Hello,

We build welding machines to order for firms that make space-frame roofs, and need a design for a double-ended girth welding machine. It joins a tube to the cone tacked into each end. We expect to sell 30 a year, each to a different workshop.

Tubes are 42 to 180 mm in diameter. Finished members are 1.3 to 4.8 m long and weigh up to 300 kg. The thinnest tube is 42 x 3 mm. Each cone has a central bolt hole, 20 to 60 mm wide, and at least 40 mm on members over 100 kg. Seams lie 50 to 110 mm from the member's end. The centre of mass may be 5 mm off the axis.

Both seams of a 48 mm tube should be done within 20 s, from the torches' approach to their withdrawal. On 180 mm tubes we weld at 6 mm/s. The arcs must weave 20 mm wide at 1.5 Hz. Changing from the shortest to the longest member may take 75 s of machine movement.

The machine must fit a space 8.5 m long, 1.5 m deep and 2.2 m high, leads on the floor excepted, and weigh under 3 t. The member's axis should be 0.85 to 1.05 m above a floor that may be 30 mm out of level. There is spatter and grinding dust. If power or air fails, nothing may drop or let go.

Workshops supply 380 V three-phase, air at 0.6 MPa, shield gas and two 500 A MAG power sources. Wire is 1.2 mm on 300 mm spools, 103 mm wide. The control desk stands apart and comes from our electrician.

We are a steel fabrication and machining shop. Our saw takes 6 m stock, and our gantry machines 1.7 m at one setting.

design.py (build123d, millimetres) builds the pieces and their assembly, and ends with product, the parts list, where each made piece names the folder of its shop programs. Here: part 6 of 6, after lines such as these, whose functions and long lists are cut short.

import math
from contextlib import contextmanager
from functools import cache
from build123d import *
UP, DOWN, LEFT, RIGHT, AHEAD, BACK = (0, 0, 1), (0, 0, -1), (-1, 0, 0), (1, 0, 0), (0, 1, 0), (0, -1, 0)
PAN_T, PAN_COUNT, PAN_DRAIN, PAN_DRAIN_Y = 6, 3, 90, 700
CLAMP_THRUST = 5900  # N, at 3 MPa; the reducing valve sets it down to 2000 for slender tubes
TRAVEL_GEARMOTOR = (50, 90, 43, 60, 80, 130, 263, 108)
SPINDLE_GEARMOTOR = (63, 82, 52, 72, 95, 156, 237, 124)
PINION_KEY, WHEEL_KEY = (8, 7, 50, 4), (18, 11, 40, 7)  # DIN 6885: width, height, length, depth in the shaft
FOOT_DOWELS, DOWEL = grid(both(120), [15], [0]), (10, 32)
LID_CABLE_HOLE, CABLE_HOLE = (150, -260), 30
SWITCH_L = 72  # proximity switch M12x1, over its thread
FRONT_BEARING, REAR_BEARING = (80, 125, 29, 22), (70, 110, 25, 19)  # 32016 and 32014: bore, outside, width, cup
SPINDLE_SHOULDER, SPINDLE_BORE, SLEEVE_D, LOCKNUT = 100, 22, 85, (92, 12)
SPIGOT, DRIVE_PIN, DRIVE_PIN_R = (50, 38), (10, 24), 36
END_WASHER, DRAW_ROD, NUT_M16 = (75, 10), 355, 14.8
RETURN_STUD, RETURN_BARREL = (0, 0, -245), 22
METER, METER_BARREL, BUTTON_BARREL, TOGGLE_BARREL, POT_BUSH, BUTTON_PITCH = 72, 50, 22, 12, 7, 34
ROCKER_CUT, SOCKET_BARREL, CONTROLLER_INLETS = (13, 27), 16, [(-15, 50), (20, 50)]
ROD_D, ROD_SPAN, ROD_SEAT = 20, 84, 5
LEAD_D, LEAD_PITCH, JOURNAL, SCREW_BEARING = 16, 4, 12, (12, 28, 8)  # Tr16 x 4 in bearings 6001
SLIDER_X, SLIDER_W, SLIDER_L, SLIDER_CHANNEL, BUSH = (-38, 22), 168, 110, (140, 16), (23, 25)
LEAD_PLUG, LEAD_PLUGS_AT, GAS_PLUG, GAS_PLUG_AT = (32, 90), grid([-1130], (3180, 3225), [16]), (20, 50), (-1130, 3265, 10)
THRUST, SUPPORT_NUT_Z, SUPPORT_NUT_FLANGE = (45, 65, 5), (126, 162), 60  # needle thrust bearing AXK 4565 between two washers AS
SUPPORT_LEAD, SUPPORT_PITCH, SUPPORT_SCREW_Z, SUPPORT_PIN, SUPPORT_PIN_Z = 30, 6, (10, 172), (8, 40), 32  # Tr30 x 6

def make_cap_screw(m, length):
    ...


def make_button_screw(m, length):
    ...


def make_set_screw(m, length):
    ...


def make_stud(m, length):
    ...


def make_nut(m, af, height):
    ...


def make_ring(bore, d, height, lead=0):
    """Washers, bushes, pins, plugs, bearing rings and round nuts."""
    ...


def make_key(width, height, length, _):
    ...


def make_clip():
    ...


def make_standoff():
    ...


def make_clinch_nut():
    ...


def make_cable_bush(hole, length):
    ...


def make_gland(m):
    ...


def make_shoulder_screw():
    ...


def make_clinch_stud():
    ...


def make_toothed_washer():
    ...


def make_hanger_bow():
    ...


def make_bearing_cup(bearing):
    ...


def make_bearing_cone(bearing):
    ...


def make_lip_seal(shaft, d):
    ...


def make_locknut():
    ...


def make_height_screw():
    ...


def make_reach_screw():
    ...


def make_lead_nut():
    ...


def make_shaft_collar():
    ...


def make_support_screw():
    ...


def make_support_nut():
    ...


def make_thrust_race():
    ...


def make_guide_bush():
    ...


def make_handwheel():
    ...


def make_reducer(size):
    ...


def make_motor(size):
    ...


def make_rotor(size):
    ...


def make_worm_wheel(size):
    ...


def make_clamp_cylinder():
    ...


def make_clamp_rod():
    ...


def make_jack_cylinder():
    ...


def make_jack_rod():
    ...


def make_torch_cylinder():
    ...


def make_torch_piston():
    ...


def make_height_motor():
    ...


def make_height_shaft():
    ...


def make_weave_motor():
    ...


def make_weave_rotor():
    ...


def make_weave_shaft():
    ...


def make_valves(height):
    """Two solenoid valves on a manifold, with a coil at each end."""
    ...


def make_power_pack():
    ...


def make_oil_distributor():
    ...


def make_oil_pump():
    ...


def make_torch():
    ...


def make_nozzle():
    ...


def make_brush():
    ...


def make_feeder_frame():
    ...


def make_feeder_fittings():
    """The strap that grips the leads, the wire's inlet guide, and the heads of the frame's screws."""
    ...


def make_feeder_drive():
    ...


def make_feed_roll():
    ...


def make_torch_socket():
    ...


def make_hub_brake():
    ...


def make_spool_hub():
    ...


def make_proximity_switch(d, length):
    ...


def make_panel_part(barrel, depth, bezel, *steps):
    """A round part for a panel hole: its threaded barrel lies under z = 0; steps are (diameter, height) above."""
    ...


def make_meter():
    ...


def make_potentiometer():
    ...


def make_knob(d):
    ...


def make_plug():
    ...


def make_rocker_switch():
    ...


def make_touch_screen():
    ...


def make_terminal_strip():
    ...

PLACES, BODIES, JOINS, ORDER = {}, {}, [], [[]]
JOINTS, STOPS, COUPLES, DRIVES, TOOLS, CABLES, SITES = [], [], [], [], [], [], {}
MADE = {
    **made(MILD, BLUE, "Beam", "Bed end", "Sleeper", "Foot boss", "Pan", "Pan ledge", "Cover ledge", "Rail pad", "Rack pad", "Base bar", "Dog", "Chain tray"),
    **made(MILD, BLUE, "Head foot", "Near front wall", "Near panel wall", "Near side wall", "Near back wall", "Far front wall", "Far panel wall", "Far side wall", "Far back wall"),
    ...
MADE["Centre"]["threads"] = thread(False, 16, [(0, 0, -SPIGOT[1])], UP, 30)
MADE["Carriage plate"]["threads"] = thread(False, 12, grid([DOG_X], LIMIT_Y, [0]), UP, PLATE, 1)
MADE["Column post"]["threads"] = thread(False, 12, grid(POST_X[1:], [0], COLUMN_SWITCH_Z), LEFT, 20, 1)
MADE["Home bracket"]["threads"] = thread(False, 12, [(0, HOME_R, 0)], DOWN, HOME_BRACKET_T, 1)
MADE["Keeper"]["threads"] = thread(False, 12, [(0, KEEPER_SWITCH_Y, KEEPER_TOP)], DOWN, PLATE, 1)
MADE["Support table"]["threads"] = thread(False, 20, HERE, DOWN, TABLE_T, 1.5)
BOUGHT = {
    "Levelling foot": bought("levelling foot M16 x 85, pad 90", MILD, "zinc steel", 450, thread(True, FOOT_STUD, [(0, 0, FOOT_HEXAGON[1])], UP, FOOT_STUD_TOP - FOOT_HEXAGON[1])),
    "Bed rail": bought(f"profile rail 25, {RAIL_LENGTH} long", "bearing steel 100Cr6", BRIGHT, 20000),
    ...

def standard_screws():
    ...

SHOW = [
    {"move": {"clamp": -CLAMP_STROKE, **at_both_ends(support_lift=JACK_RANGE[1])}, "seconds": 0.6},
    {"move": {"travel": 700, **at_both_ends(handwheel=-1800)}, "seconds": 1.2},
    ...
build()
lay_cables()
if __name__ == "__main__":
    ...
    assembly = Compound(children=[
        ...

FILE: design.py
        *[place * make_motor(TRAVEL_GEARMOTOR) for place in PLACES["Travel motor"]],  # Travel motor
        *[place * make_rotor(TRAVEL_GEARMOTOR) for place in PLACES["Travel rotor"]],  # Travel rotor
        *[place * make_reducer(SPINDLE_GEARMOTOR) for place in PLACES["Spindle reducer"]],  # Spindle reducer
        *[place * make_worm_wheel(SPINDLE_GEARMOTOR) for place in PLACES["Spindle worm wheel"]],  # Spindle worm wheel
        *[place * make_motor(SPINDLE_GEARMOTOR) for place in PLACES["Spindle motor"]],  # Spindle motor
        *[place * make_rotor(SPINDLE_GEARMOTOR) for place in PLACES["Spindle rotor"]],  # Spindle rotor
        *[place * make_key(*PINION_KEY) for place in PLACES["Pinion key"]],  # Pinion key
        *[place * make_key(*WHEEL_KEY) for place in PLACES["Wheel key"]],  # Wheel key
        *[place * make_clamp_cylinder() for place in PLACES["Clamp cylinder"]],  # Clamp cylinder
        *[place * make_clamp_rod() for place in PLACES["Clamp rod"]],  # Clamp rod
        *[place * make_power_pack() for place in PLACES["Power pack"]],  # Power pack
        *[place * make_valves(75) for place in PLACES["Oil valve"]],  # Oil valve
        *[place * make_valves(62) for place in PLACES["Air valves"]],  # Air valves
        *[place * make_oil_distributor() for place in PLACES["Oil distributor"]],  # Oil distributor
        *[place * make_oil_pump() for place in PLACES["Oil pump"]],  # Oil pump
        *[place * make_bearing_cup(FRONT_BEARING) for place in PLACES["Front cup"]],  # Front cup
        *[place * make_bearing_cone(FRONT_BEARING) for place in PLACES["Front cone"]],  # Front cone
        *[place * make_bearing_cup(REAR_BEARING) for place in PLACES["Rear cup"]],  # Rear cup
        *[place * make_bearing_cone(REAR_BEARING) for place in PLACES["Rear cone"]],  # Rear cone
        *[place * make_lip_seal(SPINDLE_SHOULDER, FRONT_BEARING[1]) for place in PLACES["Front seal"]],  # Front seal
        *[place * make_lip_seal(SLEEVE_D, REAR_BEARING[1]) for place in PLACES["Rear seal"]],  # Rear seal
        *[place * make_locknut() for place in PLACES["Locknut"]],  # Locknut
        *[place * make_brush() for place in PLACES["Brush"]],  # Brush
        *[place * make_panel_part(RETURN_BARREL, 34, 36, (36, 12), (24, 16), (24, 26), (12, 26), (12, 40)) for place in PLACES["Return terminal"]],  # Return terminal
        *[place * make_height_screw() for place in PLACES["Height screw"]],  # Height screw
        *[place * make_reach_screw() for place in PLACES["Reach screw"]],  # Reach screw
        *[place * make_lead_nut() for place in PLACES["Lead nut"]],  # Lead nut
        *[place * make_ring(17.1, *SCREW_BEARING[1:]) for place in PLACES["Bearing outer ring"]],  # Bearing outer ring
        *[place * make_ring(JOURNAL, 17.1, SCREW_BEARING[2]) for place in PLACES["Bearing inner ring"]],  # Bearing inner ring
        *[place * make_ring(ROD_D + 0.05, *BUSH) for place in PLACES["Long bush"]],  # Long bush
        *[place * make_guide_bush() for place in PLACES["Guide bush"]],  # Guide bush
        *[place * make_shaft_collar() for place in PLACES["Shaft collar"]],  # Shaft collar
        *[place * make_height_motor() for place in PLACES["Height motor"]],  # Height motor
        *[place * make_height_shaft() for place in PLACES["Height motor shaft"]],  # Height motor shaft
        *[place * make_handwheel() for place in PLACES["Handwheel"]],  # Handwheel
        *[place * make_torch_cylinder() for place in PLACES["Torch cylinder"]],  # Torch cylinder
        *[place * make_torch_piston() for place in PLACES["Torch piston"]],  # Torch piston
        *[place * make_weave_motor() for place in PLACES["Weave motor"]],  # Weave motor
        *[place * make_weave_rotor() for place in PLACES["Weave rotor"]],  # Weave rotor
        *[place * make_weave_shaft() for place in PLACES["Weave shaft"]],  # Weave shaft
        *[place * make_torch() for place in PLACES["Torch"]],  # Torch
        *[place * make_nozzle() for place in PLACES["Nozzle"]],  # Nozzle
        *[place * make_feeder_frame() for place in PLACES["Feeder frame"]],  # Feeder frame
        *[place * make_feeder_drive() for place in PLACES["Feeder drive"]],  # Feeder drive
        *[place * make_feeder_fittings() for place in PLACES["Feeder fittings"]],  # Feeder fittings
        *[place * make_feed_roll() for place in PLACES["Feed roll"]],  # Feed roll
        *[place * make_torch_socket() for place in PLACES["Torch socket"]],  # Torch socket
        *[place * make_hub_brake() for place in PLACES["Hub brake"]],  # Hub brake
        *[place * make_spool_hub() for place in PLACES["Spool hub"]],  # Spool hub
        *[place * make_hanger_bow() for place in PLACES["Hanger bow"]],  # Hanger bow
        *[place * make_jack_cylinder() for place in PLACES["Support cylinder"]],  # Support cylinder
        *[place * make_jack_rod() for place in PLACES["Support piston"]],  # Support piston
        *[place * make_support_screw() for place in PLACES["Support screw"]],  # Support screw
        *[place * make_support_nut() for place in PLACES["Support nut"]],  # Support nut
        *[place * make_ring(0, *SUPPORT_PIN, 0.8) for place in PLACES["Support pin"]],  # Support pin
        *[place * make_thrust_race() for place in PLACES["Thrust race"]],  # Thrust race
        *[place * make_ring(*THRUST[:2], 1) for place in PLACES["Thrust washer"]],  # Thrust washer
        *[place * make_proximity_switch(12, SWITCH_L) for place in PLACES["Limit switch"]],  # Limit switch
        *[place * make_proximity_switch(8, 30) for place in PLACES["Centre switch"]],  # Centre switch
        *[place * make_terminal_strip() for place in PLACES["Terminal strip"]],  # Terminal strip
        *[place * make_panel_part(30, 24, 40, (40, 6), (32, 8), (32, 20)) for place in PLACES["Weld socket"]],  # Weld socket
        *[place * make_ring(0, *LEAD_PLUG, 4) for place in PLACES["Lead plug"]],  # Lead plug
        *[place * make_ring(0, *GAS_PLUG, 2) for place in PLACES["Gas plug"]],  # Gas plug
        *[place * make_cable_bush(CABLE_HOLE, 14) for place in PLACES["Cable bush"]],  # Cable bush
        *[place * make_cable_bush(PAN_DRAIN, 8) for place in PLACES["Drain bush"]],  # Drain bush
        *[place * make_gland(20) for place in PLACES["Cable gland M20"]],  # Cable gland M20
        *[place * make_gland(32) for place in PLACES["Cable gland M32"]],  # Cable gland M32
        *[place * make_toothed_washer() for place in PLACES["Toothed washer"]],  # Toothed washer
        *[place * make_shoulder_screw() for place in PLACES["Door hook"]],  # Door hook
        *[place * make_panel_part(30, 24, 40, (40, 4), (34, 4), (34, 24)) for place in PLACES["Supply socket"]],  # Supply socket
        *[place * make_panel_part(40, 24, 52, (52, 4), (45, 4), (45, 24)) for place in PLACES["Control socket"]],  # Control socket
        *[place * make_panel_part(22, 24, 30, (30, 3), (24, 3), (24, 18)) for place in PLACES["Feeder socket"]],  # Feeder socket
        *[place * make_panel_part(16, 20, 24, (24, 8), (12, 8), (12, 28)) for place in PLACES["Air coupling"]],  # Air coupling
        *[place * make_panel_part(16, 20, 24, (24, 8), (20, 8), (20, 36)) for place in PLACES["Gas coupling"]],  # Gas coupling
        *[place * make_panel_part(SOCKET_BARREL, 14, 19, (19, 2), (SOCKET_BARREL, 2), (SOCKET_BARREL, 11)) for place in PLACES["Round socket"]],  # Round socket
        *[place * make_plug() for place in PLACES["Round plug"]],  # Round plug
        *[place * make_meter() for place in PLACES["Meter"]],  # Meter
        *[place * make_panel_part(BUTTON_BARREL, 36, 29, (29, 4), (23, 4), (23, 6)) for place in PLACES["Stop button"]],  # Stop button
        *[place * make_panel_part(TOGGLE_BARREL, 36, 16, (16, 2), (11, 2), (11, 9), (4, 9), (6, 26)) for place in PLACES["Toggle switch"]],  # Toggle switch
        *[place * make_panel_part(BUTTON_BARREL, 36, 29, (29, 7), (23, 7), (23, 11)) for place in PLACES["Green button"]],  # Green button
        *[place * make_panel_part(BUTTON_BARREL, 36, 29, (29, 7), (23, 7), (23, 11)) for place in PLACES["Yellow button"]],  # Yellow button
        *[place * make_touch_screen() for place in PLACES["Touch screen"]],  # Touch screen
        *[place * make_potentiometer() for place in PLACES["Potentiometer"]],  # Potentiometer
        *[place * make_knob(16) for place in PLACES["Small knob"]],  # Small knob
        *[place * make_knob(24) for place in PLACES["Large knob"]],  # Large knob
        *[place * make_rocker_switch() for place in PLACES["Rocker switch"]],  # Rocker switch
        *[place * make_nut(POT_BUSH, 10, 2) for place in PLACES["Panel nut M7"]],  # Panel nut M7
        *[place * make_nut(12, 17, 4) for place in PLACES["Panel nut M12"]],  # Panel nut M12
        *[place * make_nut(16, 19, 3) for place in PLACES["Panel nut M16"]],  # Panel nut M16
        *[place * make_nut(20, 26, 6) for place in PLACES["Panel nut M20"]],  # Panel nut M20
        *[place * make_ring(22, 28, 5) for place in PLACES["Panel nut M22"]],  # Panel nut M22
        *[place * make_nut(30, 36, 5) for place in PLACES["Panel nut M30"]],  # Panel nut M30
        *[place * make_nut(32, 41, 7) for place in PLACES["Panel nut M32"]],  # Panel nut M32
        *[place * make_nut(40, 46, 6) for place in PLACES["Panel nut M40"]],  # Panel nut M40
        *[place * make_ring(50, 58, 6) for place in PLACES["Panel nut M50"]],  # Panel nut M50
        *[place * make_standoff() for place in PLACES["Standoff"]],  # Standoff
        *[place * make_clip() for place in PLACES["Axle clip"]],  # Axle clip
        *[place * make_stud(16, DRAW_ROD) for place in PLACES["Draw rod, thread lock"]],  # Draw rod, thread lock
        *[place * make_clinch_nut() for place in PLACES["Clinch nut M4"]],  # Clinch nut M4
        *[place * make_clinch_stud() for place in PLACES["Earth stud"]],  # Earth stud
        *[place * make_ring(0, *DRIVE_PIN, 1) for place in PLACES["Dowel 10x24"]],  # Dowel 10x24
        *[place * make_ring(0, *DOWEL, 1) for place in PLACES["Dowel 10x32"]],  # Dowel 10x32
        *[place * make_nut(6, 10, 5.2) for place in PLACES["Nut M6"]],  # Nut M6
        *[place * make_nut(16, 24, NUT_M16) for place in PLACES["Nut M16"]],  # Nut M16
        *[place * make_nut(16, 24, 8) for place in PLACES["Thin nut M16"]],  # Thin nut M16
        *[place * make_nut(20, 30, 10) for place in PLACES["Thin nut M20"]],  # Thin nut M20
        *[place * make_ring(8.4, 16, 1.6) for place in PLACES["Washer M8"]],  # Washer M8
        *[place * make_ring(10.5, 20, 2) for place in PLACES["Washer M10"]],  # Washer M10
        *[place * make_button_screw(3, 6) for place in PLACES["Button screw M3x6"]],  # Button screw M3x6
        *[place * make_button_screw(4, 8) for place in PLACES["Button screw M4x8"]],  # Button screw M4x8
        *[place * make_button_screw(4, 10) for place in PLACES["Button screw M4x10"]],  # Button screw M4x10
        *[place * make_button_screw(5, 8) for place in PLACES["Button screw M5x8"]],  # Button screw M5x8
        *[place * make_button_screw(5, 10) for place in PLACES["Button screw M5x10"]],  # Button screw M5x10
        *[place * make_button_screw(6, 12) for place in PLACES["Button screw M6x12"]],  # Button screw M6x12
        *[place * make_button_screw(6, 16) for place in PLACES["Button screw M6x16"]],  # Button screw M6x16
        *[place * make_cap_screw(5, 12) for place in PLACES["Cap screw M5x12"]],  # Cap screw M5x12
        *[place * make_cap_screw(5, 12) for place in PLACES["Cap screw M5x12, thread lock"]],  # Cap screw M5x12, thread lock
        *[place * make_cap_screw(5, 20) for place in PLACES["Cap screw M5x20, thread lock"]],  # Cap screw M5x20, thread lock
        *[place * make_cap_screw(5, 25) for place in PLACES["Cap screw M5x25, thread lock"]],  # Cap screw M5x25, thread lock
        *[place * make_cap_screw(6, 10) for place in PLACES["Cap screw M6x10"]],  # Cap screw M6x10
        *[place * make_cap_screw(6, 12) for place in PLACES["Cap screw M6x12"]],  # Cap screw M6x12
        *[place * make_cap_screw(6, 16) for place in PLACES["Cap screw M6x16"]],  # Cap screw M6x16
        *[place * make_cap_screw(6, 20) for place in PLACES["Cap screw M6x20"]],  # Cap screw M6x20
        *[place * make_cap_screw(6, 25) for place in PLACES["Cap screw M6x25"]],  # Cap screw M6x25
        *[place * make_cap_screw(6, 35) for place in PLACES["Cap screw M6x35"]],  # Cap screw M6x35
        *[place * make_cap_screw(6, 50) for place in PLACES["Cap screw M6x50"]],  # Cap screw M6x50
        *[place * make_cap_screw(6, 60) for place in PLACES["Cap screw M6x60"]],  # Cap screw M6x60
        *[place * make_cap_screw(8, 12) for place in PLACES["Cap screw M8x12"]],  # Cap screw M8x12
        *[place * make_cap_screw(8, 20) for place in PLACES["Cap screw M8x20"]],  # Cap screw M8x20
        *[place * make_cap_screw(8, 20) for place in PLACES["Cap screw M8x20, thread lock"]],  # Cap screw M8x20, thread lock
        *[place * make_cap_screw(8, 25) for place in PLACES["Cap screw M8x25"]],  # Cap screw M8x25
        *[place * make_cap_screw(8, 25) for place in PLACES["Cap screw M8x25, thread lock"]],  # Cap screw M8x25, thread lock
        *[place * make_cap_screw(8, 30) for place in PLACES["Cap screw M8x30"]],  # Cap screw M8x30
        *[place * make_cap_screw(8, 40) for place in PLACES["Cap screw M8x40"]],  # Cap screw M8x40
        *[place * make_cap_screw(8, 65) for place in PLACES["Cap screw M8x65"]],  # Cap screw M8x65
        *[place * make_cap_screw(8, 80) for place in PLACES["Cap screw M8x80"]],  # Cap screw M8x80
        *[place * make_cap_screw(10, 25) for place in PLACES["Cap screw M10x25"]],  # Cap screw M10x25
        *[place * make_cap_screw(10, 30) for place in PLACES["Cap screw M10x30"]],  # Cap screw M10x30
        *[place * make_cap_screw(10, 30) for place in PLACES["Cap screw M10x30, thread lock"]],  # Cap screw M10x30, thread lock
        *[place * make_cap_screw(10, 35) for place in PLACES["Cap screw M10x35"]],  # Cap screw M10x35
        *[place * make_cap_screw(10, 40) for place in PLACES["Cap screw M10x40"]],  # Cap screw M10x40
        *[place * make_cap_screw(12, 30) for place in PLACES["Cap screw M12x30"]],  # Cap screw M12x30
        *[place * make_cap_screw(12, 30) for place in PLACES["Cap screw M12x30, thread lock"]],  # Cap screw M12x30, thread lock
        *[place * make_cap_screw(12, 35) for place in PLACES["Cap screw M12x35"]],  # Cap screw M12x35
        *[place * make_cap_screw(12, 120) for place in PLACES["Cap screw M12x120"]],  # Cap screw M12x120
        *[place * make_set_screw(5, 6) for place in PLACES["Set screw M5x6, thread lock"]],  # Set screw M5x6, thread lock
        *[place * make_set_screw(5, 8) for place in PLACES["Set screw M5x8, thread lock"]],  # Set screw M5x8, thread lock
        *[place * make_set_screw(6, 8) for place in PLACES["Set screw M6x8, thread lock"]],  # Set screw M6x8, thread lock

        *[place * make_set_screw(6, 10) for place in PLACES["Set screw M6x10, thread lock"]],  # Set screw M6x10, thread lock
        *[place * make_set_screw(6, 12) for place in PLACES["Set screw M6x12, thread lock"]],  # Set screw M6x12, thread lock
        *[place * make_set_screw(6, 16) for place in PLACES["Set screw M6x16, thread lock"]],  # Set screw M6x16, thread lock
        *[place * make_set_screw(8, 10) for place in PLACES["Set screw M8x10, thread lock"]],  # Set screw M8x10, thread lock
        *[place * make_set_screw(12, 70) for place in PLACES["Set screw M12x70"]],  # Set screw M12x70
    ])

    product = {
        "name": "Double-ended girth welding machine for space-frame tubes",
        "yearly": 30,
        "pieces": {**MADE, **BOUGHT, **standard_screws()},
        "bodies": BODIES,
        "joins": JOINS,
        "joints": JOINTS,
        "stops": STOPS,
        "couples": COUPLES,
        "drives": DRIVES,
        "tools": TOOLS,
        # The desk, which is left out, holds the main switch, a breaker for each rail below, the emergency stop, and the PLC.
        # 3 x 380 V, 9 A, by the supply socket, whose shell fits no other plug, and from it by a cable each:
        #   spindle motor (2.0 A) and travel motor (1.1 A), each from its inverter; power pack (2.7 A), from a contactor.
        # 24 V, two rails of 8 A, by each head's own control socket and a cable of 50 cores to its terminals, where every device has poles of its own.
        #   Fuse terminals guard the thin branches: weave controller 3.15 A (1.5 A; its board drives the stepper and reads the centre switch),
        #   valves 2 A, panel 1 A, touch screen 1 A, switches 1 A, encoders 1 A. The height motor (2.5 A) has its reversing driver in the desk.
        #   To the PLC's inputs: encoders, limit and home switches, the two switches of each air cylinder and of the clamp, the pressure switch,
        #   and the keeper's switch, which stops the travel before the carriage meets the sliding support, wherever that stands.
        # 24 V, 1 A, from a contactor of its own, by two more poles of the near control socket and its own lead: the travel motor's spring-applied brake.
        # The two stop buttons lie in series in the desk's safety relay, which cuts the inverters, the power pack, the brake, the 24 V drives, the valves and the arcs.
        #   Without current the air and clamp valves centre, and their pilot checks hold each cylinder where it stands, also if the air fails.
        #   The seat valve then drains the rail clamps, and their springs grip. The PLC opens them only while the clamp's switch shows it drawn back.
        # 24 V, 5 A, from each arc power source to its feeder, by the black lead beside the red weld lead; the near one passes the feeder socket.
        # Arcs, 500 A at most each: weld lead, feeder, torch, work, centre, current ring, brushes, return terminal, return lead.
        #   The bulkhead's weld sockets take the near weld lead, the near return and the far return, one each.
        # Earth: from the supply socket to an earth screw in the box and a stud in its lid, and by the control cables to a screw in each head; each motor has its own core.
        # Air 0.6 MPa to each head's valves; shield gas to each feeder's valve; way oil from the hand pump to the blocks.
        # Oil from the power pack to the carriage's valves and back: 10 MPa to open the rail clamps, and 1 to 3 MPa, set at its reducing valve, for the clamp.
        "cables": CABLES,
        "order": ORDER[0],
        "show": SHOW,
        "carries": [{"on": [f"Roller-{k}" for k in range(1, 5)], "newtons": 3000}],
        "spec": {"grams": 2280000, "volts": 380, "watts": 2900,
                 "loads": [{"on": "Centre-1", "newtons": CLAMP_THRUST, "way": list(BACK)}, {"on": "Centre-2", "newtons": CLAMP_THRUST, "way": list(AHEAD)}]},
    }
